We need a six-axis arc welding robot arm on a floor track, for shops that weld frames and trailer parts too long for a fixed robot. They hand-weld these now and can't find the welders. I expect to sell about 300 a year. Build cost should stay near €25,000 each, without the controller and the welding source. Those two stand in their own cabinets beside the track and aren't part of your job, but their supplies have to reach the arm wherever it is.

The wrist carries 3 kg, torch included, on an ISO 9409-1-40-4-M6 flange. I want 1.3 m of reach from the waist axis to the wrist centre, and 4 m of travel. Workpieces stand up to 1.2 m high, so keep the shoulder above that. Between seams it should move at 0.8 m/s along the track, 180°/s on the three main axes and 360°/s in the wrist. The arm must come back to a point within ±0.1 mm. If the power goes, everything stays where it is.

It welds at 200 A, 60 % duty, with 1.2 mm wire from 15 kg spools (ISO 544, S 300). Expect spatter and grinding dust all day. Customers give us a strip of floor 1.2 m wide and 7 m long for the track, and the slab limits the whole outfit to 1.4 t. Supply is 200 V three-phase, and the drives should average no more than 2 kW.

# The design

**What the arm has to hold up**

I estimate 55 kg beyond the shoulder at full stretch, payload and wire feeder included, centred 0.7 m out. That is 55 × 9.81 × 0.7 = 378 N m at the shoulder. About the waist axis, 0.15 m further back, it is 459 N m of tipping. The moving carriage with everything on it comes to about 450 kg.

**Four metres of straight track under 1.4 t**

1. *Hollow bed.* A solid slab 550 mm wide, 80 mm thick and only 5 m long weighs 0.55 × 0.08 × 5 × 7,850 = 1.7 t, over the limit by itself. I use two lines of 100 × 80 × 5 box tube on feet every 600 mm. Only the seat bars welded on top are milled, which also serves the price. The bed is three 2 m weldments, dowelled and bolted together, so no 6 m mill is needed.
2. *Length.* Travel is 4.8 m. Carriage with striker plates (920 mm), 120 mm of buffer and 20 mm of clearance at each end make 6.0 m.
3. *Rack and pinion.* A ball screw with a 34 mm root, 5 m between bearings, whirls near 250 rpm. With a 40 mm lead that is 0.17 m/s, far below 0.8. A module 2 rack with a 30-tooth pinion has no such limit. The 5.7 N m motor through 10:1 gives 5.7 × 10 × 0.85 / 0.03 = 1.6 kN, or 3.6 m/s² on 450 kg.
4. *Energy chain beside the bed.* Between the rails it would be hidden, but its 180 mm bend radius makes a loop 412 mm high, and the carriage blocks end 167 mm above the floor. Beside the bed it brings the width to 1,017 mm. A roller cuts the longest free span of the sagging upper run from 3.1 m to 2.1 m.

**Getting the shoulder over the work**

5. *Pedestal.* The arm's base stands at 905 mm and the shoulder at 1,355 mm. The column is 250 mm square tube with an 8 mm wall. Under 459 N m it tilts so little that the wrist dips about 0.03 mm. A 120 mm tube of the same wall would dip ten times as much, which would shift the wire as the arm folds.

**Reach and joints**

6. *Proportions.* 150 + 600 + √(250² + 640²) = 1,437 mm. The 250 mm elbow offset holds the roll motor and its belt.
7. *Drives.* Every joint has a 200 V servomotor with a brake and an absolute encoder. Cycloidal reducers carry the main axes and strain wave units the wrist, for low backlash. Ratios follow from speed: at 5,000 rpm, 121:1 allows 248°/s at the shoulder, while 200:1 would allow 150.

| Axis | Needs | Has, rated |
|---|---|---|
| Waist | about 50 kg m² stretched | 3.2 × 105 × 0.8 = 269 N m, full speed in 0.7 s |
| Shoulder | 378 N m | 5.7 × 121 × 0.8 = 552 N m |
| Elbow | about 38 kg at 0.32 m: 119 N m | 245 N m, the reducer's limit |
| Roll | 3 kg at 0.2 m: 5.9 N m | 0.64 × 50 × 0.72 = 23 N m |
| Bend | 5.9 N m | 0.32 × 50 × 0.72 = 11.5 N m |
| Twist | 3 kg at 0.1 m: 2.9 N m | 11 N m |

8. *Wrist motors inside the forearm.* Motors behind the elbow would need nested shafts through the roll joint. Two 0.6 kg motors ahead of it cost the shoulder only 12 N m and leave a 16.5 mm bore for their leads. Belts run down both cheeks; a pair of mitre gears turns the last axis.
9. *Brakes and stops.* The shoulder brake holds 8 × 121 = 968 N m. Soft steel pins of 22, 25 and 15 mm stop waist, shoulder and elbow.

**Castings at 300 a year**

10. Price and volume decide the links. Pressure dies would be spread over 300 castings a year, and milling from solid turns most of the billet into chips. Sand castings need only patterns and cores, and ask for draft, rounded edges and machining stock. Base and turret are grey iron, because no joint lifts them. The links beyond are aluminium A356-T6; iron is about 2.7 times as heavy. The upper arm is a 119 × 54 mm hollow section with 7 mm walls. The shoulder's 1,400 N m peak, taken whole at that section, gives about 25 MPa, or 50 at the channel's screw holes, which lie nearer mid-height, with a notch factor of 3; sand-cast A356-T6 bears about 60 in fatigue.

**Current, wire and gas to a moving wrist**

11. *Inside or outside.* The arm's motor leads pass the waist inside a tube on its axis, and those for elbow and wrist then loop past shoulder and elbow in a sleeve. At the waist they twist ±170° over 355 mm, or 479°/m, and at the roll joint ±190° over 360 mm, or 528°/m; the encoder cable bears 570. The welding supply runs outside in a 34 mm hose, where it can be changed. Its 50 mm² core carries 200 × √0.6 = 155 A.
12. *Feeder on the elbow.* On the pedestal, the torch cable would have to span the whole reach. On the elbow it is 800 mm long. The spool stays on a mast behind the arm, off the joints. A balancer on a swivelling jib holds up the hose.

**How the pieces are made**

- Bed, carriage, pedestal: S235 tube, bar and laser-cut plate, welded; seats milled afterwards.
- Base, turret, arm links, wrist body, arm covers: sand cast, then milled.
- Brackets, hood, lids: laser-cut, bent where needed.
- Shafts, flanges, stop pins, cable tube: turned; bearing seats ground.
- Waist pinion: hobbed and case-hardened.
- Bought: motors, reducers, rails, racks, belts, mitre gears, bearings, seals, chain, feeder, torch, collision sensor, balancer.

**Order of assembly**

1. Join, level, shim and anchor the bed; fit rails and racks.
2. Fit carriage, track drive, covers, chain and pedestal.
3. Bolt down the base with cable tube and waist reducer, then turret and waist motor.
4. Add shoulder reducer and upper arm, elbow reducer and housing, roll unit and forearm.
5. Build the wrist on the bench and bolt it on, then fit the twist reducer and the tool flange.
6. Lay the harness with waist and roll at mid-range, then close the clips. Fit wrist motors, belts and covers.
7. Add mast, spool, feeder, torch and hoses. Grease and master.

For service, the wrist belts lie under screwed covers, and a lubricator feeds the track pinion through a felt wheel.

**Check against the brief**

- Payload 3 kg: met; every joint has torque to spare in the table. Flange: met, four M6 on a 40 mm circle. 1.2 mm wire: met by tip and liner. S 300 spool: the 50 mm hub, 103 mm wide, fits, but the model's spool is 240 mm across instead of 300; the waist's stop must be checked against the full size.
- Reach 1.3 m: missed until the hose's soft limits are worked out and shown to leave it; the links alone give 1,437 mm. Travel 4 m: met, 4.8 m.
- Shoulder above 1.2 m: met, 1,355 mm.
- Speeds: met by gearing; 0.9 m/s, at least 215°/s on the main axes, at least 425°/s in the wrist.
- Supplies anywhere on the track: met; the chain follows all 4.8 m.
- Repeatability ±0.1 mm: to be tested.
- Holding without power: met; the brakes hold 968 N m at the shoulder, 3.5 × 108 = 378 at the elbow, 1.3 × 50 = 65 at the roll and 0.35 × 50 = 17.5 at bend and twist, all above the table's loads. Waist and track have brakes too, but no weight to hold.
- 200 A at 60 %: the torch is rated 350 A, but the whole line isn't shown to bear it; the 50 mm² core's heating in the hose has to be worked out and tested.
- Spatter and dust: gaskets and seals fitted; to be tested.
- Floor strip: met, 1,017 × 6,024 mm.
- Mass 1.4 t: met by estimate, 1,220 kg.
- 200 V: met. 2 kW average: to be tested.
- €25,000: not costed; castings, weldments and bought parts must be priced before release. Sand casting, laser-cut brackets and a bed that is milled only at its seats serve it.

Trade-offs I accept, and hazards I don't:

- The mast stands at 180° in the waist's range, which runs to 200°. A soft limit must end it short of the mast; the model has none yet.
- The torch cable limits roll and twist to about one turn together, and the torch meets the forearm before the bend axis reaches its end on that side. Limits for these three axes are still to be worked out.
- At the far ends of the ranges the welding hose bends tighter than its cables are rated for in lasting duty, and a 155 A core that loses strands there can burn through it. Before release, soft limits on waist, shoulder and elbow must keep the hose within its rated bend and still leave the 1.3 m of reach. To set them, I have to work out the hose's tightest bend over the ranges of all three joints together, and compare it with the rated radius of each line inside. The model doesn't have these soft limits yet.
- A full-speed overrun bends a stop pin, which is then replaced.
- Changing the roll belt means unplugging the wrist leads that pass through its loop.

design.py (build123d, millimetres) builds the pieces and their assembly, and ends with product, the parts list, where each made piece names the folder of its shop programs. Its other words: bodies: what moves as one, the first standing still; joins: how the copies of a body hold; joints: a tree, each at 0 in the pose drawn; lifts_off: kept on by its weight, or free to be pulled out; couples: gears, screws, belts and cables; cables: drawn only; order: each copy with the way it comes from, and how far; show: about six seconds of the product at work; stands: false if it is held, hung or bolted down; mounted: what a wall, door or bench holds; yearly: how many are made in a year; spec: the ratings, loads, sizes and flows of such a product; drives: what moves each axis; tools: tool points with their payload; unit: two parts of one bought reducer or screw; harnesses: wires and cables with their ends, holds and runs, cut to length; tolerances: datums, sizes and fits that matter, by piece. Part 1 of 6:

FILE: design.py
import math
from bisect import bisect
from functools import cache
from itertools import accumulate
from typing import NamedTuple

from build123d import *


# ---------------------------------------------------------------- axes
BASE_LEVEL = 905  # floor to the underside of the base
SHOULDER_OUT, SHOULDER_UP = 150, 450
UPPER_ARM, ELBOW_OFFSET, FOREARM, WRIST = 600, 250, 640, 100
POSE = {"J1": -95, "J2": 84.5, "J3": 89.5, "J4": 0, "J5": 31, "J6": 0}
# J3 counts from the upper arm
J1_STOP_TURN = 30  # J1 keeps its 340 degrees, but its stop is set round so that the arm halts short of the spool
LIMITS = {"J1": (-170 + J1_STOP_TURN, 170 + J1_STOP_TURN), "J2": (-90, 160), "J3": (-115, 170), "J4": (-190, 190), "J5": (-140, 140), "J6": (-360, 360)}
TRAVEL = (-900, 3900)

# ---------------------------------------------------------------- shop standards
DRAFT, STOCK, LEAD_IN = 1.5, 3, 0.5
PILOT_PLAY, RUNNING_PLAY, SLIP, SEAT_FIT = 0.04, 0.1, 0.02, 0.012
SHAFT_FIT, FLANGE_FIT = 0.007, 0.025  # ground bearing seats, k5 on 6 and 8 mm, and on 90 mm
PITCH = {3: 0.5, 4: 0.7, 5: 0.8, 6: 1, 8: 1.25, 10: 1.5, 12: 1.75, 16: 2}
TAP_DRILL = {3: 2.5, 4: 3.3, 5: 4.2, 6: 5, 8: 6.8, 10: 8.5, 12: 10.2, 16: 14}
CLEARANCE = {3: 3.4, 4: 4.5, 5: 5.5, 6: 6.6, 8: 9, 10: 11, 12: 13.5, 16: 18}
COUNTERBORE = {3: 6.5, 4: 7.5, 5: 10, 6: 11, 8: 15, 10: 20, 16: 36}
CAP_HEAD = {3: (5.5, 2.5), 4: (7, 3), 5: (8.5, 4), 6: (10, 5), 8: (13, 6), 10: (16, 8), 12: (18, 10)}  # ISO 4762: head, key
ORING_CORD, GLAND_W, GLAND_DEPTH = 2, 2.7, 1.6
WASHERS = {3: (3.2, 7, 0.5), 6: (6.4, 12, 1.6), 8: (8.4, 16, 1.6), 16: (17, 30, 3)}  # ISO 7089: bore, outside, thickness
DOWEL_D, DOWEL_LENGTH, FINE_DOWEL_D, FINE_DOWEL_LENGTH = 8, 24, 4, 12
CONTACT_WASHER_T, LUG_T, SPRING_WASHER_T = 0.7, 1, 0.5
ZERO_PIN_D, ZERO_MARK_D = 6, 2  # J1 to J3 are mastered with a pin through both links, J4 to J6 by two notches side by side
HEX_HEAD = {10: (16, 6.4), 12: (18, 7.5), 16: (24, 10)}  # ISO 4017: across flats, height
KEYS = {19: (6, 6, 2.8), 22: (6, 6, 2.8), 25: (8, 7, 3.3)}  # DIN 6885: width, height, depth in the hub

# ---------------------------------------------------------------- track and carriage
BED_START, BED_LENGTH = -1550, 6000
BED_MID = BED_START + BED_LENGTH / 2
SECTION = 2000  # the bed is three weldments, each milled as one and then dowelled and bolted to the next
SECTION_STARTS = list(range(BED_START, BED_START + BED_LENGTH, SECTION))
FOOT_FIRST, FOOT_PITCH, FOOT_COUNT, FOOT_WIDTH, FOOT_T = -1015, 600, 10, 130, 12
FEET_Y = [FOOT_FIRST + k * FOOT_PITCH for k in range(FOOT_COUNT)]
FOOT_LEFT, FOOT_RIGHT, JACK_X, JACK_Y, ANCHOR_Y = -635, 382, 333, -42, 24
FOOT_RIB_Y, FOOT_RIB_H, FOOT_RIB_TOE, FOOT_RIB_TOP, FOOT_RIB_T, JACK_LENGTH = 59, 82, 20, 36, 10, 40
# The jack bolts level the bed on steel floor plates. Shims then fill the gap round each anchor, so that it clamps foot, shims and plate solidly to the floor
FLOOR_PLATE, FLOOR_PLATE_T, SHIM_SIDE, SHIM_T, ANCHOR_OUT = (94, 126), 8, 75, 2, 36
FOOT_LEVEL = FLOOR_PLATE_T + SHIM_T
FOOT_TOP = FOOT_LEVEL + FOOT_T
BEAM_W, BEAM_H, BEAM_WALL, BEAM_R = 100, 80, 5, 8
RAIL_X, RAIL_W, RAIL_H, RAIL_LENGTH = 225, 28, 26, 5840  # size 30 profile rail
RAIL_PITCH, RAIL_SCREWS = 80, 73
BLOCK_W, BLOCK_L, BLOCK_H, BLOCK_HOLES, BLOCK_Y = 60, 98, 45, 40, (-390, 290)
SEAT_X, SEAT_W, SEAT_T = 200, 120, 20
SEAT_STOCK, SHOULDER_H = 5, 4  # the left rail and the racks lie against the two sides of one milled rib; the carriage lines up the right rail
BEAM_TOP = FOOT_TOP + BEAM_H
SEAT_TOP = BEAM_TOP + SEAT_T
BED_HALF = RAIL_X + BEAM_W / 2
SHEET_T, COVER_TOP, COVER_SKIRT, COVER_IN = 3, 210, 62, 180
LEDGE_W, LEDGE_T = 30, 5  # half under the seats, half under the floor sheets' long edges, so that these bear a step
RACK_MODULE, RACK_SIZE, RACK_TEETH, RACK_COUNT, TRACK_TEETH = 2, 24, 160, 5, 30
DRIVE_X, DRIVE_Y = -118, -360
RACK_LINE = DRIVE_X - RACK_MODULE * TRACK_TEETH / 2
RACK_BACK, RACK_THINNING = RACK_LINE + RACK_MODULE - RACK_SIZE, 0.02
RACK_LENGTH = RACK_TEETH * math.pi * RACK_MODULE
RACK_STARTS = [DRIVE_Y + (k - 1) * RACK_LENGTH for k in range(RACK_COUNT)]
FELT_TEETH, FELT_W, FELT_DROP = 20, 22, 16  # a felt wheel, fed through the carriage plate by a lubricator, greases the pinion and so the racks
FELT_AT, LUBRICATOR_AT = (DRIVE_X, DRIVE_Y - RACK_MODULE * (TRACK_TEETH + FELT_TEETH) / 2), (DRIVE_X, -478)
BLOCK_PORT, GREASE_PIPE = 42, 90  # each block is greased through its top port, by a pipe that brings the nipple out from under the cover
SLED_LEVEL, SLED_T, SLED_HALF, SLED_ENDS = SEAT_TOP + BLOCK_H, 20, 262, (-498, 398)
RISER_W, RISER_H, RISER_WALL, RISER_LENGTH, RISER_X = 80, 40, 4, 420, 125
DECK_LEVEL, DECK_T, DECK_HALF, DECK_END, DECK_TONGUE = SLED_LEVEL + SLED_T + RISER_H, 20, 280, 230, -352
DECK_TOP = DECK_LEVEL + DECK_T
GUARD_X, GUARD_W, GUARD_SHOULDER, GUARD_TIP, GUARD_TIP_W = -61, 78, 388, 465, 20  # the pointed plate in front of the track motor
GEARBOX_H, GEARBOX_ADAPTER, GEARBOX_SHAFT, GEARBOX_PILOT = 198, 75, 25, 80
CHAIN_X, CHAIN_W, CHAIN_H, CHAIN_PITCH, CHAIN_R, CHAIN_BAR = -495, 170, 52, 56, 180, 6
CHAIN_END, CHAIN_BEND, CHAIN_FIXED = -380, 2260, 1534
CHAIN_LOW = FOOT_TOP + SHEET_T + CHAIN_H / 2
CHAIN_HIGH = CHAIN_LOW + 2 * CHAIN_R
CHAIN_SAG, SAG_ANGLE, SAG_RADII = 64, 8, (600, 2400)  # from its moving end the upper run sags by so much, through a crest and a hollow, onto the roller
CHAIN_TOP = CHAIN_HIGH + CHAIN_SAG
TRAY_LENGTH, TRAY_COUNT = 1000, 3
ROLLER_FOOT, ANCHOR_FOOT, EARTH_FOOT = 3, 4, 5  # the feet that carry the chain's support roller, its fixed end and the earth screw
ROLLER_D, ROLLER_LENGTH, ROLLER_Y, ROLLER_POST_W = 60, 184, -36, 48
ROLLER_Z = CHAIN_HIGH - CHAIN_H / 2 - 1 - ROLLER_D / 2  # the chain arm, with the cables tied on top of it, passes 59 mm above the roller

# ---------------------------------------------------------------- pedestal and mast
PEDESTAL_FOOT, PEDESTAL_FOOT_T, PEDESTAL_TOP_T = (520, 400), 15, 20  # the foot's underside and the deck's top are faced after welding
BASE_SEAT_DEPTH = 2  # the base stands on a seat that is milled after welding
PEDESTAL_LEVEL = BASE_LEVEL + BASE_SEAT_DEPTH
COLUMN, COLUMN_WALL, COLUMN_R = 250, 8, 16
COLUMN_LENGTH = PEDESTAL_LEVEL - PEDESTAL_TOP_T - DECK_TOP - PEDESTAL_FOOT_T
MAST_Y, MAST_D, MAST_WALL = -420, 48, 4
MAST_LENGTH = 1900
HANGER_AT = (845, -170, 1836)  # the hose's crown hangs on a cord
JIB_SOCKET, JIB_PIN_D, JIB_BUSH_T, BALANCER_D = 100, 28, 6, 120  # from a spring balancer on a jib that swivels in the mast
JIB_REACH, JIB_ANGLE = round(math.hypot(HANGER_AT[0], HANGER_AT[1] - MAST_Y)), math.degrees(math.atan2(HANGER_AT[1] - MAST_Y, HANGER_AT[0]))
MAST_FOOT, MAST_FOOT_T = (216, 200), 10
MAST_LEVEL = PEDESTAL_LEVEL + MAST_FOOT_T
GUSSET_REACH, GUSSET_H, GUSSET_T = 94, 165, 8
SPOOL_Y, SPOOL_Z, SPOOL_D, SPOOL_W, SPOOL_BORE = -515, 1212, 240, 90, 50.5
HUB_D, HUB_W = 50, 103  # for ISO 544 spools S 300 (bore from 50.5, 103 wide); a spacer ring makes up narrower ones
GUIDE_Y, GUIDE_Z, GUIDE_D, GUIDE_LENGTH, GUIDE_HOLE = -375, 1352, 48, 56, 40
# The hose slides through a fairlead in the pedestal's top. A loop below pays out as the waist turns, and its weight draws the hose back
HOSE_HOLE, HOSE_D, HOSE_GLAND, FAIRLEAD_BORE, FAIRLEAD_H, CABLE_HOLE = (-80, -268), 34, 62, 50, 25, (5, -212)
HOLDER_H, COLUMN_HOLDER, ARM_HOLDER_X, ARM_HOLDER_ANGLE, HOSE_PAD_T = 28, (-66, 700), 404, 55, 8  # holders behind the hose grip it on the column and on the upper arm

# ---------------------------------------------------------------- base and turret (z from the base's underside)
BASE_FOOT, BASE_FOOT_T, BASE_HOLES, BASE_H = 320, 22, 270, 220
BASE_R, BASE_TOP_R, BASE_WALL, BASE_ROOF = 140, 116, 10, 192
PANEL_Y, PANEL_W, PANEL_H, PANEL_Z, PANEL_T = -142, 176, 156, 114, 6
J1_FACE, J1_CARRIER, J1_CASE, J1_PILOT, J1_STOP_R = 215, 130, 196, 160, 122
TUBE_D, TUBE_BORE, TUBE_FOOT, TUBE_TOP = 40, 34, 206, 330
PLATTER_LOW, PLATTER_TOP, PLATTER_R = 278, 325, 103
J1_MODULE, J1_PINION_TEETH, J1_GEAR_TEETH = 1.5, 30, 90
J1_MOTOR_ANGLE, J1_MOTOR_FACE = 112, 338
J1_CENTRES = J1_MODULE * (J1_PINION_TEETH + J1_GEAR_TEETH) / 2
BOSS_R, J2_CASE_FACE, J2_MOTOR_FACE = 100, -43, 15
J2_STOP_R, J3_STOP_R, J2_STOP_SEAT, J3_STOP_SEAT, STOP_TIP = 110, 95, -44, -60, -82
# The stops of J1 to J3 are soft steel pins. A urethane sleeve on the tip cushions a slow touch; after 1 mm the dog bears on the steel.
# Each pin bears its motor's peak torque without a set. An overrun at full speed (425, 350 and 70 J) bends it by 40, 23 and 21 degrees, and it is then replaced.
STOP_SLEEVE_H = 4
DOG_D, DOG_LENGTH, DOG_OUT, J1_DOG_D, J1_DOG_LENGTH, J1_DOG_OUT = 20, 60, 13, 16, 45, 15  # hardened pins that strike the stops
J2_OVERRUN, J3_OVERRUN = 13.5, 12.5  # a stop stands so many degrees past its dog at the limit
J3_STOP_ANGLE = 27.5  # J3 has one stop, behind the harness sleeve, and a dog for each end of its range
HOOD_BACK, HOOD_TOP, HOOD_NEAR, HOOD_FAR, HOOD_T = -46, 543, -68, 24, 3
# z, back, front, left, right (both as -y)
NECK_ROWS = [(275, 42, 178, -60, 60), (305, 41, 182, -57, 58), (330, 40, 191, -46, 53), (366, 39, 218, -22, 41), (410, 38, 232, -11, 39), (450, 39, 226, -11, 38),
             (490, 48, 205, -10, 36)]

# ---------------------------------------------------------------- upper arm (x from J2, y from the robot's middle plane)
HUB_R, ELBOW_R, ARM_INNER, ARM_OUTER, ARM_WALL = 96, 75, -86, -140, 7
ARM_PARTING = (ARM_INNER + ARM_OUTER) / 2
HUB_FACE, HUB_SEAT, RECESS_FLOOR, RECESS_R, ELBOW_FACE, CHANNEL_PAD = -76, -99, -115, 76, -84, -141
# x, lower edge, upper edge
ARM_ROWS = [(-96, -96, 96), (20, -95, 95), (80, -84, 85), (140, -70, 71), (200, -57, 65), (260, -54, 64), (440, -54, 65), (520, -57, 69), (590, -74, 75), (675, -75, 75)]
CORE_HOLES, CORE_HOLE_D = (170, 265, 360, 455), 36
CHANNEL_ENDS, CHANNEL_HALF, CHANNEL_H, CHANNEL_BRIM, CHANNEL_T = (85, 592), 21, 27.5, 42, 1.5
CHANNEL_TIES = (108, 129, 220, 468, 556, 576)

# ---------------------------------------------------------------- elbow housing (x along the forearm from J3, z toward J4)
J3_CARRIER_FACE, ELBOW_NEAR, ELBOW_STEP, ELBOW_FAR, ELBOW_FRONT = -38, -68, -48, 50, 150
HEAD_BACK, HEAD_FRONT, HEAD_HALF, HEAD_TOP = 64, 170, 60, 308
J4_MOTOR_Z, J4_MOTOR_FACE, J4_BRACKET_SEAT = 97, 81, -40
J4_UNIT, J4_SEAT, J4_OUTPUT, J4_BELT = 112, 129, 154, 95

# ---------------------------------------------------------------- forearm and wrist (x from J3, on the J4 axis)
FOREARM_ROOT, SEAM, ROOT_R, DEPTH_HALF, SKIN, FULLNESS = 172, 482, 51, 60, 4, 4.5
WIDTH_HALF = 83  # the covers clear the pulleys by 2 mm
# x, half width, half depth, fullness
FOREARM_ROWS = [(169, 51, 51, 2), (184, 52, 51, 2.1), (215, 63, 55, 3), (245, 77, 59, 4), *((x, WIDTH_HALF, DEPTH_HALF, FULLNESS) for x in (285, 385, 485))]
SIDE_FACE, GASKET_T, COVER_ENDS, WINDOW_ENDS, WINDOW_HALF, SEAM_GAP = 50, 0.5, (242, 442), (268, 427), 35, 1
FORK_ROOT, FORK_HALF, ARCH_TIP, COVER_ARCH = 506, 42, 572, 22
J5_MOTOR_X, J6_MOTOR_X, MOTOR_PLATE_T, BELT_Y = 388, 325, 3, 64
BELT_PITCH, BELT_W, PULLEY_W, WRIST_TEETH, J4_TEETH = 3, 9, 11.4, 24, 40
BODY_HALF, BODY_R, BODY_BORE, NOSE_BACK, NOSE_FACE = 29, 35, 52, 40, 58
WAVE_D, WAVE_BODY, WAVE_PILOT, WAVE_FLANGE, WAVE_LENGTH = 79, 63, 48, 8, 29  # size 17 strain wave unit
MITRE_MODULE, MITRE_TEETH, MITRE_BACK, SHAFT_D, SEAL_LAND = 1.25, 20, 24, 8, 10

# ---------------------------------------------------------------- torch and feeder
INSULATOR_T, SENSOR_LENGTH, TORCH_BRACKET_T, TORCH_BRACKET_W = 14, 50, 6, 40
SENSOR_END = WRIST + INSULATOR_T + SENSOR_LENGTH
TORCH_OFFSET, TORCH_STEP, TORCH_BACK, TORCH_CLAMP, TORCH_NOSE, TORCH_BEND = -100, -66, 101, 243, 272, 30
NECK_D, NECK_BORE, NECK_STRAIGHTS, NECK_R = 16, 9, (36, 76), 50
LINER_D, LINER_TAIL = 4, 20
STAY_T, STAY_W, SADDLE_T = 8, 80, 3
HOSE_CLAMP_X, HOSE_CLAMP_Z, HOSE_CLAMP_L, HOSE_CLAMP_H = -248, 345, 50, 27
FEEDER_ENDS, FEEDER_PAD_T = (14, 150), 15
FEEDER_SIDE, FEED_MOTOR_SIDE = -41, -34  # the hose passes between these and the upper arm when the forearm folds back

# ---------------------------------------------------------------- where the harness is tied
TIE_HOLES, TIE_HOLE_D = (-10, 10), 6
BASE_CLIP, POST_CLIP, WAIST_BUNDLE, WRIST_BUNDLE, SLEEVE_D, EARTH_LEAD = 80, 435, 15, 8, 27, 5
BRACKET_MID, BRACKET_W = 26, 32  # both brackets pass beside the J1 axis, so that their clips' screws face an opening
CHAIN_LANES, COMB_Y, COMB_TOP = [CHAIN_X + x for x in (-52, -8, 44)], CHAIN_END - 85, CHAIN_TOP - 13
SHELF_TIE_X, SHELF_LANES, SHELF_ENDS = -335, (-612, -582, -545), (-645, -240)  # the cables turn back on the chain arm's shelf
CABLE_STAY_W, CABLE_STAY_T, STAY_TIE_HOLES = 30, 6, (-7.5, 7.5)
CABLE_STAYS = {"crown": (-38, 744, 0), "riser": (-16, 800, 90)}  # their spare lengths are tied to stays on the column: x, z and tilt
STAY_LANES, CABLE_SLOPE, SLOPE_TIE = (-322, -294, -215), 62, 135
ANCHOR_COMB, COMB_END = -FOOT_WIDTH / 2 - 20, 12


class Motor(NamedTuple):
    """An AC servomotor with brake and encoder: flange, pilot, bolt circle, screw, shaft, rotor, and the lengths of its three sections."""
    side: int
    pilot: int
    circle: int
    screw: int
    flange: int
    shaft: int
    reach: int
    rotor: tuple
    lengths: tuple


LARGE = Motor(130, 110, 145, 8, 12, 22, 50, (66, 70), (140, 55, 38))
MEDIUM = Motor(90, 80, 100, 6, 10, 19, 43, (46, 64), (105, 40, 32))
SMALL = Motor(60, 50, 70, 4, 7, 11, 26, (28, 32), (58, 28, 24))
TINY = Motor(40, 30, 46, 3, 5, 8, 25, (18, 34), (54, 24, 20))


class Stop(NamedTuple):
    """A stop pin: its shank, the root that is pressed in, the depth of that root, its collar's height, and how far it stands out of its seat."""
    shank: int
    root: int
    depth: int
    collar: int
    height: int


J1_STOP = Stop(22, 24, 32, 2, PLATTER_LOW - BASE_H - 2)
J2_STOP = Stop(25, 28, 58, 2, J2_STOP_SEAT - STOP_TIP)
J3_STOP = Stop(15, 24, 25, 1, J3_STOP_SEAT - STOP_TIP)


class Cycloid(NamedTuple):
    """A two-stage cycloidal reducer. z = 0 is the seat of its case; the carrier's face looks along +z."""
    outside: int
    flange: int
    pilot: int
    back: int
    body: int
    length: int
    circle: int
    screw: int


RV60 = Cycloid(183, 24, 150, 14, 140, 56, 168, 8)
RV25 = Cycloid(133, 20, 113, 14, 94, 46, 123, 5)


# ================================================================ sketches, patterns and machined features
SIDES = {"+X": (1, 0, 0), "-X": (-1, 0, 0), "+Y": (0, 1, 0), "-Y": (0, -1, 0), "+Z": (0, 0, 1), "-Z": (0, 0, -1)}
UP, DOWN = (Align.CENTER, Align.CENTER, Align.MIN), (Align.CENTER, Align.CENTER, Align.MAX)


def polar(r, angle, about=(0, 0)):
    return about[0] + r * math.cos(math.radians(angle)), about[1] + r * math.sin(math.radians(angle))


def ring(count, circle, first=0, about=(0, 0)):
    return [polar(circle / 2, first + 360 * k / count, about) for k in range(count)]


def grid(du, dv, about=(0, 0)):
    return [(about[0] + a * du / 2, about[1] + b * dv / 2) for a in (-1, 1) for b in (-1, 1)]


def row(count, pitch):
    return [(k - (count - 1) / 2) * pitch for k in range(count)]


def oblong(u0, u1, v0, v1, r=0):
    return [(u0, v0, r), (u1, v0, r), (u1, v1, r), (u0, v1, r)]


def spot(side, level, u=0, v=0):
    """A point of the face that looks to that side: u, v are y, z on an X face, x, z on a Y face and x, y on a Z face."""
    return {"X": (level, u, v), "Y": (u, level, v), "Z": (u, v, level)}[side[1]]


def on(side, level, u=0, v=0, turn=0):
    """A place on that face, with its z looking out."""
    return Plane(spot(side, level, u, v), (0, 1, 0) if side[1] == "X" else (1, 0, 0), SIDES[side]).location * Rot(0, 0, turn)


def sheet_plane(side, level):
    return {"X": Plane.YZ.offset(level), "Y": Plane.XZ.offset(-level), "Z": Plane.XY.offset(level)}[side[1]]


def outline(corners, plane=Plane.XY):
    """A face through corners (u, v) or (u, v, radius)."""
    points, turns = [Vector(*c[:2]) for c in corners], []
    for k, corner in enumerate(corners):
        here, r = points[k], corner[2] if len(corner) > 2 else 0
        back, ahead = (points[k - 1] - here).normalized(), (points[(k + 1) % len(points)] - here).normalized()
        half = math.radians(back.get_angle(ahead)) / 2
        turns.append([here + back * (r / math.tan(half)), here + (back + ahead).normalized() * (r / math.sin(half) - r), here + ahead * (r / math.tan(half))] if r else [here])
    edges = []
    for turn, following in zip(turns, turns[1:] + turns[:1]):
        if len(turn) > 1:
            edges.append(Edge.make_three_point_arc(*turn))
        if (following[0] - turn[-1]).length > 1e-6:
            edges.append(Edge.make_line(turn[-1], following[0]))
    return plane * Face(Wire(edges))


def pad(side, level, corners, height, mode=Mode.ADD):
    """Extrudes an outline from a face: outward, or inward if the height is negative."""
    extrude(outline(corners, sheet_plane(side, level)), height, dir=SIDES[side], mode=mode)


def rounds(side, level, points, d, height, mode=Mode.ADD):
    """Round bosses on a face, or holes in it if the height is negative."""
    with Locations(*[on(side, level, *p) for p in points]):
        Cylinder(d / 2, abs(height), align=UP if height > 0 else DOWN, mode=mode if height > 0 else Mode.SUBTRACT)


class Cut(NamedTuple):
    """A machined feature that starts on the face (side, level). Pieces, screws and programs all read these."""
    kind: str
    side: str
    level: float
    points: list
    d: float
    depth: float
    rough: float = 0  # a bore's cored diameter
    lead: float = 0  # and its chamfer


def faced(side, level, u0, u1, v0, v1, stock=STOCK + 2):
    return Cut("face", side, level, oblong(u0, u1, v0, v1), 0, stock)


def pocketed(side, floor, corners, height):
    return Cut("pocket", side, floor, corners, 0, height)


def slit(side, floor, corners, width):
    return Cut("slit", side, floor, corners, 0, width)


def bored(side, level, d, depth, at=(0, 0), cored=0, lead=LEAD_IN):
    return Cut("bore", side, level, [at], d, depth, cored, lead)


def drilled(side, level, points, d, depth):
    return Cut("drill", side, level, points, d, depth)


def reamed(side, level, points, d, depth):
    return Cut("ream", side, level, points, d, depth)


def slotted(side, level, at, d, depth):
    """A dowel's slot, long along u, so that the pin clocks the piece without fighting its pilot."""
    return Cut("slot", side, level - sum(SIDES[side]) * depth, oblong(at[0] - d / 2 - 1, at[0] + d / 2 + 1, at[1] - d / 2, at[1] + d / 2, d / 2), 0, depth)


def tapped(side, level, points, size, depth):
    return Cut("tap", side, level, points, size, depth)


def spotted(side, floor, points, d, height):
    """Counterbores and spot faces, given by their floor."""
    return Cut("spot", side, floor, points, d, height)


def back_faced(side, level, d, width, at=(0, 0)):
    """A seat that looks away from that side, cut through a bore with a disc cutter."""
    return Cut("back", side, level, [at], d, width)


def sunk(side, floor, points, size, height, grip):
    """Counterbored clearance holes."""
    return [spotted(side, floor, points, COUNTERBORE[size], height), drilled(side, floor, points, CLEARANCE[size], grip)]


def sealed_pilot(side, level, d, at=(0, 0)):
    """The seat of a motor's pilot, with the gland of its O-ring at the mouth."""
    return [bored(side, level, d + 2 * GLAND_W, GLAND_DEPTH, at, lead=0), bored(side, level - GLAND_DEPTH, d, 6 - GLAND_DEPTH, at)]


def swept(cut):
    """The solids that one feature takes away."""
    if cut.kind in ("face", "pocket", "slot", "slit"):
        return [Solid.extrude(outline(cut.points, sheet_plane(cut.side, cut.level)), Vector(SIDES[cut.side]) * cut.depth)]
    r, floor = cut.d / 2, cut.depth if cut.kind == "spot" else -cut.depth
    wall = [(r + cut.lead, 0), (r, -cut.lead), (r, floor)] if cut.lead else [(r, 0), (r, floor)]
    if cut.kind == "tap":
        wall += [(TAP_DRILL[cut.d] / 2, floor), (TAP_DRILL[cut.d] / 2, floor - 2 * PITCH[cut.d])]
    hole = Solid.revolve(outline([(0, 0), *wall, (0, wall[-1][1])], Plane.XZ), 360, Axis.Z)
    return [on(cut.side, cut.level, *p) * hole for p in cut.points]


def machine(cuts):
    """Takes the machined features out of the part that is being built: faces and bores first, then the holes."""
    for kinds in (("face", "pocket", "slot", "slit"), ("bore",), ("spot", "back", "tap", "ream"), ("drill",)):
        if tools := [solid for cut in cuts if cut.kind in kinds for solid in swept(cut)]:
            add(tools, mode=Mode.SUBTRACT)


class Turned(NamedTuple):
    """A turned section: outside and bore as (diameter, z), both with z rising."""
    outside: list
    inside: list = []


def steps(start, *lands, edge=0):
    """(diameter, z) along lands (diameter, up to z). edge chamfers both ends: positive on a shaft, negative in a bore."""
    points = []
    for d, end in lands:
        points += [(d, start), (d, end)]
        start = end
    if edge:
        (d0, z0), (d1, z1) = points[0], points[-1]
        points = [(d0 - 2 * edge, z0), (d0, z0 + abs(edge)), *points[1:-1], (d1, z1 - abs(edge)), (d1 - 2 * edge, z1)]
    return points


def spin(outside, inside=(), mode=Mode.ADD):
    """Revolves a turned section about z."""
    inside = inside or [(0, outside[0][1]), (0, outside[-1][1])]
    revolve(outline([(d / 2, z) for d, z in [*outside, *reversed(inside)]], Plane.XZ), Axis.Z, mode=mode)


class Folded(NamedTuple):
    """Bent sheet: the path of one face in x, y, with the metal on its left, and the width along z."""
    path: list
    t: float
    radius: float
    width: tuple


def fold(sheet):
    """Extrudes the section of a bent sheet."""
    points = [Vector(*p) for p in sheet.path]
    ways = [(b - a).normalized() for a, b in zip(points, points[1:])]
    near, far = [], []
    for p, a, b in zip(points, ways[:1] + ways, ways + ways[-1:]):
        turn = a.cross(b).Z
        q = p + Vector(-a.Y - b.Y, a.X + b.X) * (sheet.t / (1 + a.dot(b)))
        radii = (0, 0) if abs(turn) < 1e-9 else (sheet.radius + sheet.t, sheet.radius)[::1 if turn > 0 else -1]
        near.append((p.X, p.Y, radii[0]))
        far.append((q.X, q.Y, radii[1]))
    pad("+Z", sheet.width[0], near + far[::-1], sheet.width[1] - sheet.width[0])


def drafted(corners, plane, above, below=0, edge=0, draft=DRAFT):
    """A cast block that tapers both ways from its parting plane, with rounded edges."""
    halves = []
    for height, way in ((above, 1), (below, -1)):
        if height:
            with BuildPart() as half:
                face = outline(corners)
                extrude(face if face.normal_at().Z > 0 else outline(corners[::-1]), height, taper=draft)
                if edge:
                    fillet(half.faces().sort_by(Axis.Z)[-1].edges(), edge)
            halves.append(half.solid() if way > 0 else half.solid().mirror(Plane.XY))
    return plane * (halves[0].fuse(halves[1]) if len(halves) > 1 else halves[0])


def boss(side, level, points, d, height, mode=Mode.ADD, draft=DRAFT):
    """Cast bosses or pockets, d across at their tip."""
    with Locations(*[on(side, level, *p) for p in points]):
        Cone(d / 2 + height * math.tan(math.radians(draft)), d / 2, height, align=UP, mode=mode)


def spur(module, teeth, backlash=0.1, level=0):
    """An involute wheel of 20 degrees, with a tooth on +x."""
    pitch_r, angle = module * teeth / 2, math.radians(20)
    base_r, root_r, tip_r = pitch_r * math.cos(angle), pitch_r - 1.25 * module, pitch_r + module
    involute = lambda a: math.tan(a) - a
    half = lambda r: math.degrees((math.pi * module / 2 - backlash) / (2 * pitch_r) + involute(angle) - involute(math.acos(min(base_r / r, 1))))
    radii, edges = (max(base_r, root_r), pitch_r, tip_r), []
    for k in range(teeth):
        middle = 360 * k / teeth
        rising, falling = ([polar(r, middle + way * half(r)) for r in radii] for way in (-1, 1))
        feet = [polar(root_r, middle + a) for a in (-half(root_r), half(root_r), 360 / teeth - half(root_r))]
        edges += [Edge.make_three_point_arc(*rising), Edge.make_line(rising[2], falling[2]), Edge.make_three_point_arc(*falling[::-1]), Edge.make_line(feet[1], feet[2])]
        if base_r > root_r:
            edges += [Edge.make_line(feet[0], rising[0]), Edge.make_line(falling[0], feet[1])]
    return Plane.XY.offset(level) * Face(Wire(edges))


def keyway(shaft, start, end):
    width, _, depth = KEYS[shaft]
    pad("+Z", start, oblong(0, shaft / 2 + depth, -width / 2, width / 2), end - start, Mode.SUBTRACT)


def d_bore(shaft, start, end):
    """Fills a round bore up to its shaft's flat."""
    pad("+Z", start, oblong(shaft / 2 - 0.48, shaft / 2 + 0.5, -4, 4), end - start)


def key(shaft, start, end):
    width, _, depth = KEYS[shaft]
    pad("+Z", start, oblong(0, shaft / 2 + depth - 0.3, -width / 2 + 0.01, width / 2 - 0.01), end - start)


# ================================================================ sculpted bodies
def section(x, y0, y1, z0, z1, n, mid, slope):
    """The outline across X at x: y0 to y1 wide at height mid, z0 to z1 high. n: 2 is an ellipse, 6 nearly square. Both halves lean in from mid by the draft."""
    y, half, edges = (y0 + y1) / 2, (y1 - y0) / 2, []
    for high in (z1 - mid, z0 - mid):
        lean = min(slope * abs(high), 0.6 * half)
        turns = [k * math.pi / 400 for k in range(401)]
        rise = [abs(math.sin(t)) ** (2 / n) if 0 < k < 400 else 0 for k, t in enumerate(turns)]
        fine = [Vector(x, y + (half - lean * r) * math.copysign(abs(math.cos(t)) ** (2 / n), math.cos(t)), mid + high * r) for t, r in zip(turns, rise)]
        run = [0, *accumulate((b - a).length for a, b in zip(fine, fine[1:]))]
        spots = [(bisect(run, s := run[-1] * k / 12) - 1, s) for k in range(1, 12)]
        points = [fine[0], *(fine[i] + (fine[i + 1] - fine[i]) * ((s - run[i]) / (run[i + 1] - run[i])) for i, s in spots), fine[-1]]
        ways = [Vector(0, -lean, way * high).normalized() * (run[-1] / 12) for way in (1, -1)]
        edges.append(Edge.make_spline(points, ways, parameters=list(range(13)), scale=False))
    return Wire(edges)


def barrel(last, depth):
    """Rows that close an end as a barrel about Z."""
    x, y0, y1, z0, z1, n, mid = last
    y, rows = (y0 + y1) / 2, []
    for f in (0.12, 0.2, 0.3, 0.4, 0.5, 0.6, 0.7, 0.8, 0.87, 0.93, 0.97, 0.99, 1):
        fz = 1 - (1 - f) ** 4 * 0.6
        rows.append((x + depth * (1 - math.sqrt(1 - f * f)), y + (y0 - y) * f, y + (y1 - y) * f, mid + (z0 - mid) * fz, mid + (z1 - mid) * fz, n, mid))
    return rows


def even(rows):
    """Rows at even steps, on curves that pass through the given ones without overshoot."""
    gaps = [math.hypot(b[0] - a[0], max(abs(v - u) for u, v in zip(a[1:5], b[1:5]))) for a, b in zip(rows, rows[1:])]
    rates = [[(v - u) / h for u, v in zip(a, b)] for a, b, h in zip(rows, rows[1:], gaps)]
    slopes = [rates[0], *([2 * p * q / (p + q) if p * q > 0 else 0 for p, q in zip(a, b)] for a, b in zip(rates, rates[1:])), rates[-1]]
    out, count = [], min(max(round(sum(gaps) / 18), 12), 44)
    for i in range(count):
        s, k = i * sum(gaps) / (count - 1), 0
        while k < len(gaps) - 1 and s > gaps[k]:
            s, k = s - gaps[k], k + 1
        t, h = s / gaps[k], gaps[k]
        out.append([(1 + 2 * t) * (1 - t) ** 2 * a + t * (1 - t) ** 2 * h * p + t * t * (3 - 2 * t) * b + t * t * (t - 1) * h * q
                    for a, b, p, q in zip(rows[k], rows[k + 1], slopes[k], slopes[k + 1])])
    return out


def sculpted(rows, plane=Plane.XY, barrels=None):
    """A smooth solid along the plane's X through rows (x, y0, y1, z0, z1, n, mid), drafted along its Z."""
    if barrels:
        rows = barrel(rows[0], barrels[0]) + rows[1:-1] + barrel(rows[-1], -barrels[1])[::-1]
    return Solid.make_loft([plane * section(*r, math.tan(math.radians(DRAFT))) for r in even(rows)])


# ================================================================ base
BASE_BOLTS = grid(BASE_HOLES, BASE_HOLES)
BASE_PINS = [(-138, -98), (138, 98)]
J1_CARRIER_SCREWS, TUBE_SCREWS = ring(8, 104, 22.5), ring(3, 56, 90)
PANEL_SCREWS = grid(PANEL_W - 18, PANEL_H - 18, (0, PANEL_Z))
BASE_SEATS = sunk("+Z", BASE_FOOT_T - 3, BASE_BOLTS, 16, 5, BASE_FOOT_T)
BRACKET_SEAT, BRACKET_SCREWS = PANEL_Y + 4.5, [(BRACKET_MID + x, 46) for x in (-8, 8)]
J1_DRAIN, J1_DRAIN_Z = polar(52, -45), 204  # old grease leaves under the reducer
J1_ZERO = (89, 240)  # radius and angle on the turret
EARTH_PAD, EARTH_AT = 95, (-124, 62)
J1_STOP_SEAT = bored("+Z", BASE_H, J1_STOP.root, J1_STOP.depth + 1, polar(J1_STOP_R, J1_STOP_TURN - 90))  # a hole in its floor lets a drift drive the pin out
BASE_CUTS = [
    faced("-Z", 0, -165, 165, -165, 165),
    spotted("-Z", BASE_ROOF + 2, J1_CARRIER_SCREWS, COUNTERBORE[10], 4),
    reamed("-Z", 0, BASE_PINS, DOWEL_D, DOWEL_LENGTH / 2 + 2),
    faced("+Z", BASE_H, -125, 125, -152, 125),
    bored("+Z", BASE_H, J1_CARRIER, BASE_H - J1_FACE),
    bored("+Z", J1_FACE, 70, J1_FACE - TUBE_FOOT),
    bored("+Z", TUBE_FOOT, TUBE_D, TUBE_FOOT - BASE_ROOF + 1),
    tapped("+Z", TUBE_FOOT, TUBE_SCREWS, 4, 9.5),
    drilled("+Z", BASE_H - J1_STOP_SEAT.depth, J1_STOP_SEAT.points, 10, 8),
    reamed("+Z", BASE_H, [polar(J1_ZERO[0], J1_ZERO[1] + 90)], ZERO_PIN_D, 12),
    drilled("+Z", J1_FACE, [J1_DRAIN], 8, J1_FACE - J1_DRAIN_Z),
    drilled("+Z", J1_FACE, J1_CARRIER_SCREWS, CLEARANCE[10], J1_FACE - BASE_ROOF),
    pocketed("-Y", PANEL_Y, oblong(-112, 112, 30, 236, 12), 10),
    pocketed("-Y", PANEL_Y + 18, oblong(-68, 68, 52, 176, 12), 18),
    pocketed("-Y", BRACKET_SEAT, oblong(BRACKET_MID - 22, BRACKET_MID + 22, 37, 62, 5.5), BRACKET_SEAT - PANEL_Y),
    tapped("-Y", PANEL_Y, PANEL_SCREWS, 6, 12),
    tapped("-Y", BRACKET_SEAT, BRACKET_SCREWS, 4, 8),
    drilled("-Y", PANEL_Y, [(J1_DRAIN[0], J1_DRAIN_Z)], TAP_DRILL[12], round(J1_DRAIN[1] - PANEL_Y + 4)),
    tapped("-Y", PANEL_Y, [(J1_DRAIN[0], J1_DRAIN_Z)], 12, 14),
    pocketed("+X", EARTH_PAD, oblong(-160, EARTH_AT[0] + 14, EARTH_AT[1] - 18, EARTH_AT[1] + 14, 5.5), 4),
    tapped("+X", EARTH_PAD, [EARTH_AT], 6, 12),
]


@cache
def base_outside():
    half, waist = BASE_FOOT / 2, BASE_FOOT / 2 - 12
    quarter = [(waist, 70, 40), (half, 105, 40), (half, half, 24), (105, half, 40), (70, waist, 40)]
    foot = [(*polar(math.hypot(x, y), math.degrees(math.atan2(y, x)) + 90 * k), r) for k in range(4) for x, y, r in quarter]
    parting = Plane.XY.offset(-STOCK)
    with BuildPart() as part:
        add(drafted(foot, parting, BASE_FOOT_T + STOCK, edge=3))
        revolve(outline([(0, 0), (BASE_R + 3, 0), (BASE_R + 3, BASE_FOOT_T - 0.5), (BASE_R - 2.5, BASE_FOOT_T + 1, 5), (BASE_TOP_R, BASE_H + STOCK, 14), (0, BASE_H + STOCK)], Plane.XZ), Axis.Z)
        add(drafted(oblong(-98, 98, PANEL_Y - 6.5, -40, 12), parting, BASE_H + 2 * STOCK, edge=5, draft=1.1))
    return part.part


@cache
def base_room():
    mouth = BASE_R - BASE_WALL
    with BuildPart() as part:
        revolve(outline([(0, -40), (mouth - 4, -40), (mouth, -STOCK), (BASE_TOP_R - 7, BASE_ROOF, 20), (0, BASE_ROOF)], Plane.XZ), Axis.Z)
        add(drafted(oblong(-73, 73, PANEL_Y + 9, -40, 12), Plane.XY.offset(-STOCK), 185, edge=5, draft=1.1))
    return part.part


def make_base():
    with BuildPart() as part:
        add(base_outside())
        add(base_room(), mode=Mode.SUBTRACT)
        machine([*BASE_CUTS, *BASE_SEATS, J1_STOP_SEAT])
    return part.part


# ================================================================ turret
SHOULDER = (SHOULDER_OUT, SHOULDER_UP)
J1_MOTOR_AT = polar(J1_CENTRES, J1_MOTOR_ANGLE)
TURRET_SCREWS = [polar(89, a) for a in (60, 75, 165, 177, 189, 201, 249, 273, 285, 297)]
J2_CASE_SCREWS = ring(12, RV60.circle, 15, SHOULDER)
J2_BUFFERS = [polar(J2_STOP_R, 90 - LIMITS["J2"][0] + J2_OVERRUN, SHOULDER), polar(J2_STOP_R, 90 - LIMITS["J2"][1] - J2_OVERRUN, SHOULDER)]
HOOD_SCREWS, POST_SCREWS, TURRET_CLIP = [(HOOD_BACK - 15, -34), (HOOD_BACK - 15, 12)], [(-36, y - BRACKET_MID) for y in (-9, 9)], (-20, -92)
EYE_AT, EYE_SEAT = (SHOULDER_OUT + 20, -14), SHOULDER_UP + BOSS_R - 6
SEAL_LEVEL = PLATTER_TOP - 12
J1_GREASE, J2_GREASE = (-30, -52), (SHOULDER_OUT - 20, -14)
J2_ZERO_R = 82
TURRET_CLIP_TURN = 45
HOOD_TAB = polar(112, 212, SHOULDER)
# The lugs that hold the stops of J2: outline, and how far each reaches past the middle plane
STOP_LUGS = [([(58, 474), (16, 440, 16), (16, 396, 16), (46, 366, 10), (76, 384)], 20), ([(130, 358), (130, 314, 12), (184, 310, 16), (206, 336, 16), (200, 368)], 0)]
J2_STOP_SEATS = [bored("-Y", J2_STOP_SEAT, J2_STOP.root, J2_STOP.depth + 1, at, lead=0) for at in J2_BUFFERS]
TURRET_SEATS = spotted("+Z", PLATTER_TOP - 8, TURRET_SCREWS, COUNTERBORE[8], 22)
TURRET_CUTS = [
    faced("-Z", PLATTER_LOW, -110, 190, -110, 140, 7),
    bored("-Z", PLATTER_LOW, J1_PILOT, 7, cored=130),
    bored("-Z", PLATTER_LOW + 7, 146, SEAL_LEVEL - PLATTER_LOW - 12, cored=130),
    bored("-Z", SEAL_LEVEL - 5, 144, 5, lead=0),
    reamed("-Z", PLATTER_LOW, [(J1_STOP_R, 0)], J1_DOG_D, J1_DOG_LENGTH - J1_DOG_OUT + 0.5),
    reamed("-Z", PLATTER_LOW, [polar(*J1_ZERO)], ZERO_PIN_D, PLATTER_TOP - PLATTER_LOW + 1),
    bored("-Z", SEAL_LEVEL, 52, 7),
    bored("-Z", SEAL_LEVEL + 7, TUBE_D + 4, 24, lead=0),
    drilled("-Z", PLATTER_LOW, TURRET_SCREWS, CLEARANCE[8], PLATTER_TOP - PLATTER_LOW),
    pocketed("+Z", J1_MOTOR_FACE, oblong(-92, 20, 22, 140, 11), 5),
    pocketed("+Z", PLATTER_TOP, oblong(-118, -3, -118, 33, 11), 18),
    pocketed("+Z", PLATTER_TOP, oblong(-24, 16, -118, -64, 11), 6),
    *sealed_pilot("+Z", J1_MOTOR_FACE, MEDIUM.pilot, J1_MOTOR_AT),
    bored("+Z", J1_MOTOR_FACE - 6, 56, 48, J1_MOTOR_AT),
    spotted("+Z", J1_MOTOR_FACE - 57, [J1_MOTOR_AT], 12, 3),
    tapped("+Z", J1_MOTOR_FACE, ring(4, MEDIUM.circle, 45, J1_MOTOR_AT), MEDIUM.screw, 13),
    tapped("+Z", PLATTER_TOP, HOOD_SCREWS, 5, 6.5),
    tapped("+Z", PLATTER_TOP, POST_SCREWS + [TURRET_CLIP], 4, 7.5),
    tapped("+Z", PLATTER_TOP, [J1_GREASE], 6, 14),
    spotted("-Y", J2_STOP_SEAT, J2_BUFFERS, 34, 12),
    spotted("-Y", HOOD_NEAR, [HOOD_TAB], 18, 4),
    bored("-Y", J2_CASE_FACE - 4, RV60.outside + 5, 4, SHOULDER, cored=130, lead=0),
    bored("-Y", J2_CASE_FACE, RV60.pilot, RV60.back + 2, SHOULDER, cored=130),
    tapped("-Y", J2_CASE_FACE, J2_CASE_SCREWS, RV60.screw, 19),
    drilled("-Y", J2_STOP_SEAT + J2_STOP.depth + 1, J2_BUFFERS, 12, 40),  # for the drift
    reamed("-Y", J2_CASE_FACE, [polar(J2_ZERO_R, 90, SHOULDER)], ZERO_PIN_D, J2_MOTOR_FACE - J2_CASE_FACE),
    tapped("-Y", HOOD_NEAR, [HOOD_TAB], 5, 9),
    pocketed("+Y", J2_MOTOR_FACE, oblong(SHOULDER_OUT - 72, SHOULDER_OUT + 72, SHOULDER_UP - 72, SHOULDER_UP + 72, 11), 8),
    *sealed_pilot("+Y", J2_MOTOR_FACE, LARGE.pilot, SHOULDER),
    bored("+Y", J2_MOTOR_FACE - 6, 60, 15, SHOULDER),
    tapped("+Y", J2_MOTOR_FACE, ring(4, LARGE.circle, 45, SHOULDER), LARGE.screw, 15),
    spotted("+Z", EYE_SEAT, [EYE_AT, J2_GREASE], 22, 8),
    drilled("+Z", EYE_SEAT, [J2_GREASE], 5, 42),
    tapped("+Z", EYE_SEAT, [J2_GREASE], 6, 9),
    tapped("+Z", EYE_SEAT, [EYE_AT], 8, 15),
]


@cache
def turret_outside():
    low, top, (mx, my) = PLATTER_LOW - STOCK - 2, PLATTER_TOP + STOCK, J1_MOTOR_AT
    with BuildPart() as part:
        add(drafted(oblong(-120, 120, low, top), Plane.XZ, 110, 110, draft=1.1))
        revolve(outline([(0, low - 1), (PLATTER_R, low - 1), (PLATTER_R, top - 6), (PLATTER_R - 7, top + 1), (0, top + 1)], Plane.XZ), Axis.Z, mode=Mode.INTERSECT)
        add(drafted(oblong(mx - 50, mx + 50, low + 1, J1_MOTOR_FACE + 4, 9), Plane.XZ, 0, my + 49, edge=4, draft=1.1))
        neck = sculpted([(*r, 4, 0) for r in NECK_ROWS], Plane((0, 0, 0), (0, 0, 1), (0, 1, 0))).mirror(Plane.XZ)
        add(neck & drafted(oblong(0, 260, NECK_ROWS[0][0] + 0.2, 500), Plane.XZ, 70, 70, draft=1.1))
        boss("-Y", 0, [SHOULDER], 2 * BOSS_R - 2.4, STOCK - J2_CASE_FACE)
        boss("+Y", 0, [SHOULDER], 2 * BOSS_R - 8, 13, draft=16)
        add(drafted(oblong(SHOULDER_OUT - 68, SHOULDER_OUT + 68, SHOULDER_UP - 68, SHOULDER_UP + 68, 14), Plane.XZ, 0, J2_MOTOR_FACE + STOCK))
        for corners, reach in STOP_LUGS:
            add(drafted(corners, Plane.XZ, STOCK - J2_STOP_SEAT, reach))
        boss("-Y", J2_STOP_SEAT, [HOOD_TAB], 14, STOCK + J2_STOP_SEAT - HOOD_NEAR)
        boss("+Y", J2_CASE_FACE - 8, [SHOULDER], 112, 46, Mode.SUBTRACT, draft=17)
    return part.part


@cache
def turret_room():
    """The gear room under the platter, and the hollow in the neck's root."""
    with BuildPart() as part:
        rounds("+Z", PLATTER_LOW - 40, [(0, 0)], 138, SEAL_LEVEL - STOCK - PLATTER_LOW + 40)
        add(drafted([(40, 290, 4), (70, 290, 4), (82, 319, 6), (138, 319, 10), (138, 348, 10), (56, 348, 10), (56, 309, 4), (40, 305, 4)], Plane.XZ, 23, 23))
    return part.part


def make_turret():
    with BuildPart() as part:
        add(turret_outside())
        add(turret_room(), mode=Mode.SUBTRACT)
        machine([*TURRET_CUTS, TURRET_SEATS, *J2_STOP_SEATS])
    return part.part


# ================================================================ upper arm
ELBOW = (UPPER_ARM, 0)
HUB_SCREWS = [polar(50, group + a) for group in (60, 180, 300) for a in (-30, -10, 10, 30)] + ring(3, 62, 60)
HUB_PLUG = polar(50, 120)
HUB_PIN, HUB_PIN_OUT = (50, 0), 10
ELBOW_PLUG, ELBOW_PLUG_SEAT = (UPPER_ARM + 38, 0), ARM_OUTER + 2  # old grease leaves behind the elbow's reducer
J3_ZERO = (RV25.circle / 2, 30)  # radius and angle on the upper arm, with the forearm square to it

CLAMP_HOLES, CLAMP_SEAT = [(112, -56), (128, -53)], ARM_OUTER + 3
J3_CASE_SCREWS = ring(12, RV25.circle, 15, ELBOW)
DOGS = [(J2_STOP_R, 0), *(polar(J3_STOP_R, J3_STOP_ANGLE - limit + past, ELBOW) for limit, past in zip(LIMITS["J3"], (J3_OVERRUN, -J3_OVERRUN)))]
DOG_SEATS = [bored("+Y", ELBOW_FACE, DOG_D, DOG_LENGTH - DOG_OUT + 0.5, at) for at in DOGS]
CHANNEL_SCREWS, SPARE_HOLES = grid(322, 67, (345, 0)), grid(287, 67, (345, 0))
UPPER_ARM_CUTS = [
    faced("+Y", HUB_FACE, -96, 96, -96, 96),
    faced("+Y", ELBOW_FACE, UPPER_ARM - 126, UPPER_ARM + 78, -78, 78),
    spotted("+Y", ELBOW_FACE, DOGS[:1], 38, 5),
    bored("+Y", HUB_FACE, RV60.body + 4, HUB_FACE - HUB_SEAT - 5),
    bored("+Y", HUB_SEAT + 5, RV60.body - 16, 5),
    bored("+Y", ELBOW_FACE, RV25.pilot, RV25.back + 2, ELBOW, cored=96),
    *[bored("+Y", ARM_INNER + 1, CORE_HOLE_D + 8, 3, (x, 0), cored=26) for x in CORE_HOLES],
    *[bored("+Y", ARM_INNER - 2, CORE_HOLE_D, 7, (x, 0), cored=26) for x in CORE_HOLES],
    tapped("+Y", ELBOW_FACE, J3_CASE_SCREWS, RV25.screw, 13),
    slotted("+Y", HUB_SEAT, HUB_PIN, DOWEL_D, HUB_PIN_OUT + 1),
    reamed("+Y", HUB_FACE, [(J2_ZERO_R, 0)], ZERO_PIN_D, 12),
    reamed("+Y", ELBOW_FACE, [polar(*J3_ZERO, ELBOW)], ZERO_PIN_D, ELBOW_FACE - ARM_OUTER + 2),
    faced("-Y", CHANNEL_PAD, 76, 600, -48, 48),
    bored("-Y", RECESS_FLOOR - 3, 117, 3),
    drilled("-Y", RECESS_FLOOR, HUB_SCREWS, CLEARANCE[8], 17),
    tapped("-Y", RECESS_FLOOR, [HUB_PLUG], 8, 19),
    spotted("-Y", ELBOW_PLUG_SEAT, [ELBOW_PLUG], 16, 3),
    tapped("-Y", ELBOW_PLUG_SEAT, [ELBOW_PLUG], 8, 11),
    spotted("-Y", CLAMP_SEAT, CLAMP_HOLES, 10, 3),
    tapped("-Y", CLAMP_SEAT, CLAMP_HOLES, 6, 10),
    tapped("-Y", CHANNEL_PAD, CHANNEL_SCREWS + SPARE_HOLES, 6, 12),
]


def arm_rows(wall=0):
    return [(x, low + wall, high - wall, wall - ARM_INNER, -ARM_OUTER - wall, 6, -ARM_PARTING) for x, low, high in ARM_ROWS]


@cache
def upper_arm_outside():
    recess = [(-RECESS_R, -RECESS_R, RECESS_R - 1), (64, -RECESS_R, 24), (64, RECESS_R, 24), (-RECESS_R, RECESS_R, RECESS_R - 1)]
    with BuildPart() as part:
        add(sculpted(arm_rows(), Plane.XZ, (HUB_R, ELBOW_R)))
        add(drafted(oblong(1.2 - HUB_R, UPPER_ARM + ELBOW_R - 1, -110, 110), Plane.XZ.offset(-ARM_PARTING), 30, 30), mode=Mode.INTERSECT)
        boss("+Y", ARM_PARTING, [(0, 0)], 2 * HUB_R - 14, HUB_FACE + STOCK - ARM_PARTING)
        boss("+Y", ARM_PARTING, [ELBOW], 2 * ELBOW_R - 10, ELBOW_FACE + STOCK - ARM_PARTING)
        boss("+Y", ARM_PARTING, DOGS, 34, ELBOW_FACE + STOCK - ARM_PARTING)
        add(drafted(oblong(80, 596, -44, 44, 8), Plane.XZ.offset(130), 13))
        add(drafted(recess, Plane.XZ.offset(142), 0, 140 + RECESS_FLOOR, edge=3, draft=3), mode=Mode.SUBTRACT)
        boss("-Y", HUB_FACE + STOCK, [(0, 0)], 116, HUB_FACE - HUB_SEAT, Mode.SUBTRACT, draft=5)
    return part.part


def upper_arm_well():
    """The grease room behind the elbow's reducer."""
    with BuildPart() as part:
        boss("-Y", ELBOW_FACE + STOCK, [ELBOW], 96, 49, draft=5)
        fillet(part.faces().sort_by(Axis.Y)[0].edges(), 5)
        boss("+Y", ELBOW_FACE + STOCK, [ELBOW], 96, 30, draft=5)
    return part.part


@cache
def upper_arm_room():
    rows = arm_rows(ARM_WALL)[3:8]
    with BuildPart() as part:
        add(sculpted([(130, *rows[0][1:]), *rows[1:-1], (478, *rows[-2][1:])], Plane.XZ))
        boss("+Y", ARM_PARTING, [(x, 0) for x in CORE_HOLES], CORE_HOLE_D - 7, 55)
    return part.part


def make_upper_arm():
    with BuildPart() as part:
        add(upper_arm_outside())
        add([upper_arm_room(), upper_arm_well()], mode=Mode.SUBTRACT)
        machine(UPPER_ARM_CUTS + DOG_SEATS)
    return part.part


# ================================================================ elbow housing
ROLL = (0, ELBOW_OFFSET)
J3_CARRIER_SCREWS, J4_CASE_SCREWS = ring(8, 62, 22.5), ring(8, 82, 22.5, ROLL)
J3_BUFFER, ELBOW_PORT, ELBOW_PORT_D, ELBOW_LUGS = polar(J3_STOP_R, J3_STOP_ANGLE), (73, 83), 15, [(-27, 129), (24, 130)]
ELBOW_LID_SCREWS = [(-64, 56), (134, 52), (134, 146), (20, 135), (-63, 100), (56, 54)]
BACK_LID_SCREWS = [(-36, 202), (36, 202), (-37, 291), (37, 291), (-36, 172), (36, 172)]
J4_BRACKET_SCREWS = [(122, J4_MOTOR_Z - 15), (122, J4_MOTOR_Z + 15)]
SADDLE_SCREWS = grid(66, 36, (115, 0))
ELBOW_WINDOW = [(-56, 63, 8), (142, 63, 8), (142, 131, 8), (-34, 131, 8), (-56, 110, 8)]
ELBOW_ENTRY, J3_GREASE, J3_NIPPLE = (20, 108), -75, (-12, 8)
J3_PIN, J3_GREASE_WAY = (31, 0), (-31, 0)
# The presser ring clamps the bearing's split outer ring to a shoulder. The shim between is picked so that this bearing and the reducer's own don't load each other
J4_BEARING, PRESSER_T, J4_SHIM_T, J4_SHOULDER = (90, 106, 8), 4.8, 0.5, 101  # bore, outside, width
J4_BEARING_X = HEAD_FRONT - 5 - J4_BEARING[2]
PRESSER_X = J4_BEARING_X + J4_BEARING[2]
HEAD_FACE, J4_ZERO_R = PRESSER_X - J4_SHIM_T, HEAD_HALF - 3
PRESSER_SCREWS = [polar(60, corner + a) for corner in (45, 135, 225, 315) for a in (-15, 0, 15)]
NECK_TIE_Y, NECK_TIES = 12, (178, 196)  # the wrist's leads are tied to the back wall, clear of the belt
BLANK_SCREWS, NECK_HOLES, NECK_NEAR = [(134, 99), (134, 114)], [(75, 165), (75, 179)], -55
J4_SEAT_TAPS = [tapped("-X", J4_SEAT, J4_CASE_SCREWS, 4, 10)]
J3_STOP_SEATS = [bored("-Y", J3_STOP_SEAT, J3_STOP.root, J3_STOP.depth + 0.5, J3_BUFFER, lead=0)]
ELBOW_CUTS = [
    pocketed("+Y", ELBOW_FAR, oblong(-90, 164, -80, 160, 11), 6),
    *sealed_pilot("+Y", ELBOW_FAR, MEDIUM.pilot),
    bored("+Y", ELBOW_FAR - 6, MEDIUM.pilot - 1, ELBOW_FAR - J3_CARRIER_FACE - 20, lead=0),
    bored("+Y", J3_CARRIER_FACE + 14, 36, 18),
    drilled("+Y", J3_CARRIER_FACE + 14, J3_CARRIER_SCREWS, CLEARANCE[8], 18),
    tapped("+Y", ELBOW_FAR, ring(4, MEDIUM.circle, 45), MEDIUM.screw, 13),
    tapped("+Y", ELBOW_FAR, ELBOW_LID_SCREWS, 4, 10),
    spotted("+Y", J4_BRACKET_SEAT, J4_BRACKET_SCREWS, 24, 4),
    tapped("+Y", J4_BRACKET_SEAT, J4_BRACKET_SCREWS, 8, 15),
    bored("-Y", ELBOW_NEAR - 1, RV25.outside + 9, J3_CARRIER_FACE - ELBOW_NEAR - 2),
    bored("-Y", J3_CARRIER_FACE - 3, RV25.body - 16, 3),
    spotted("-Y", J3_STOP_SEAT, [J3_BUFFER], J3_STOP.root + 5, J3_STOP_SEAT - ELBOW_NEAR + 1),
    drilled("-Y", ELBOW_NEAR, [ELBOW_PORT], ELBOW_PORT_D, 9),
    tapped("-Y", ELBOW_NEAR - 1.5, ELBOW_LUGS, 6, 9),
    drilled("-Y", J3_CARRIER_FACE, [J3_GREASE_WAY], 7, 15),
    slotted("-Y", J3_CARRIER_FACE, J3_PIN, DOWEL_D, 15),
    reamed("-Y", J3_CARRIER_FACE - 3, [polar(J3_ZERO[0], J3_ZERO[1] + 90)], ZERO_PIN_D, 10),
    spotted("-Y", ELBOW_NEAR + 1.5, BLANK_SCREWS, 10, 3),
    tapped("-Y", ELBOW_NEAR + 1.5, BLANK_SCREWS, 4, 7.5),
    tapped("-Y", NECK_NEAR, NECK_HOLES, 6, 10),
    pocketed("-X", HEAD_BACK, oblong(-74, 74, 161, 324, 11), 6),
    bored("-X", HEAD_BACK, 90, J4_SEAT - HEAD_BACK, ROLL, cored=62),
    tapped("-X", HEAD_BACK, BACK_LID_SCREWS, 4, 9),
    pocketed("-X", HEAD_BACK + 2, oblong(NECK_TIE_Y - 13, NECK_TIE_Y + 13, NECK_TIES[0] - 6, NECK_TIES[1] + 6, 5.5), 2),
    drilled("-X", HEAD_BACK + 2, [(NECK_TIE_Y + y, z) for y in (-7, 7) for z in NECK_TIES], TIE_HOLE_D, 6),
    spotted("-X", J3_GREASE, [J3_NIPPLE], 16, 4),
    drilled("-X", J3_GREASE, [J3_NIPPLE], 5, 40),
    tapped("-X", J3_GREASE, [J3_NIPPLE], 6, 9),
    faced("+X", HEAD_FACE, -64, 64, 186, 314),
    bored("+X", HEAD_FACE, J4_BEARING[1] + SLIP, J4_BEARING[2], ROLL, cored=62),
    bored("+X", HEAD_FACE - J4_BEARING[2], J4_SHOULDER, 1, ROLL, cored=62, lead=0),
    bored("+X", HEAD_FACE - J4_BEARING[2] - 1, 94, 5.5, ROLL, cored=62),
    bored("+X", HEAD_FRONT - 20, 72, 22, ROLL, cored=62),
    drilled("+X", HEAD_FACE, [(J4_ZERO_R, ELBOW_OFFSET)], ZERO_MARK_D, 1),
    tapped("+X", HEAD_FACE, [(y, z + ELBOW_OFFSET) for y, z in PRESSER_SCREWS], 4, 9),
    spotted("+X", ELBOW_FRONT - 2, [ELBOW_ENTRY], 44, 4),
    bored("+X", ELBOW_FRONT - 2, 34, 9, ELBOW_ENTRY),
    faced("+Z", HEAD_TOP, 60, 174, -50, 50),
    tapped("+Z", HEAD_TOP, SADDLE_SCREWS, 6, 11),
]
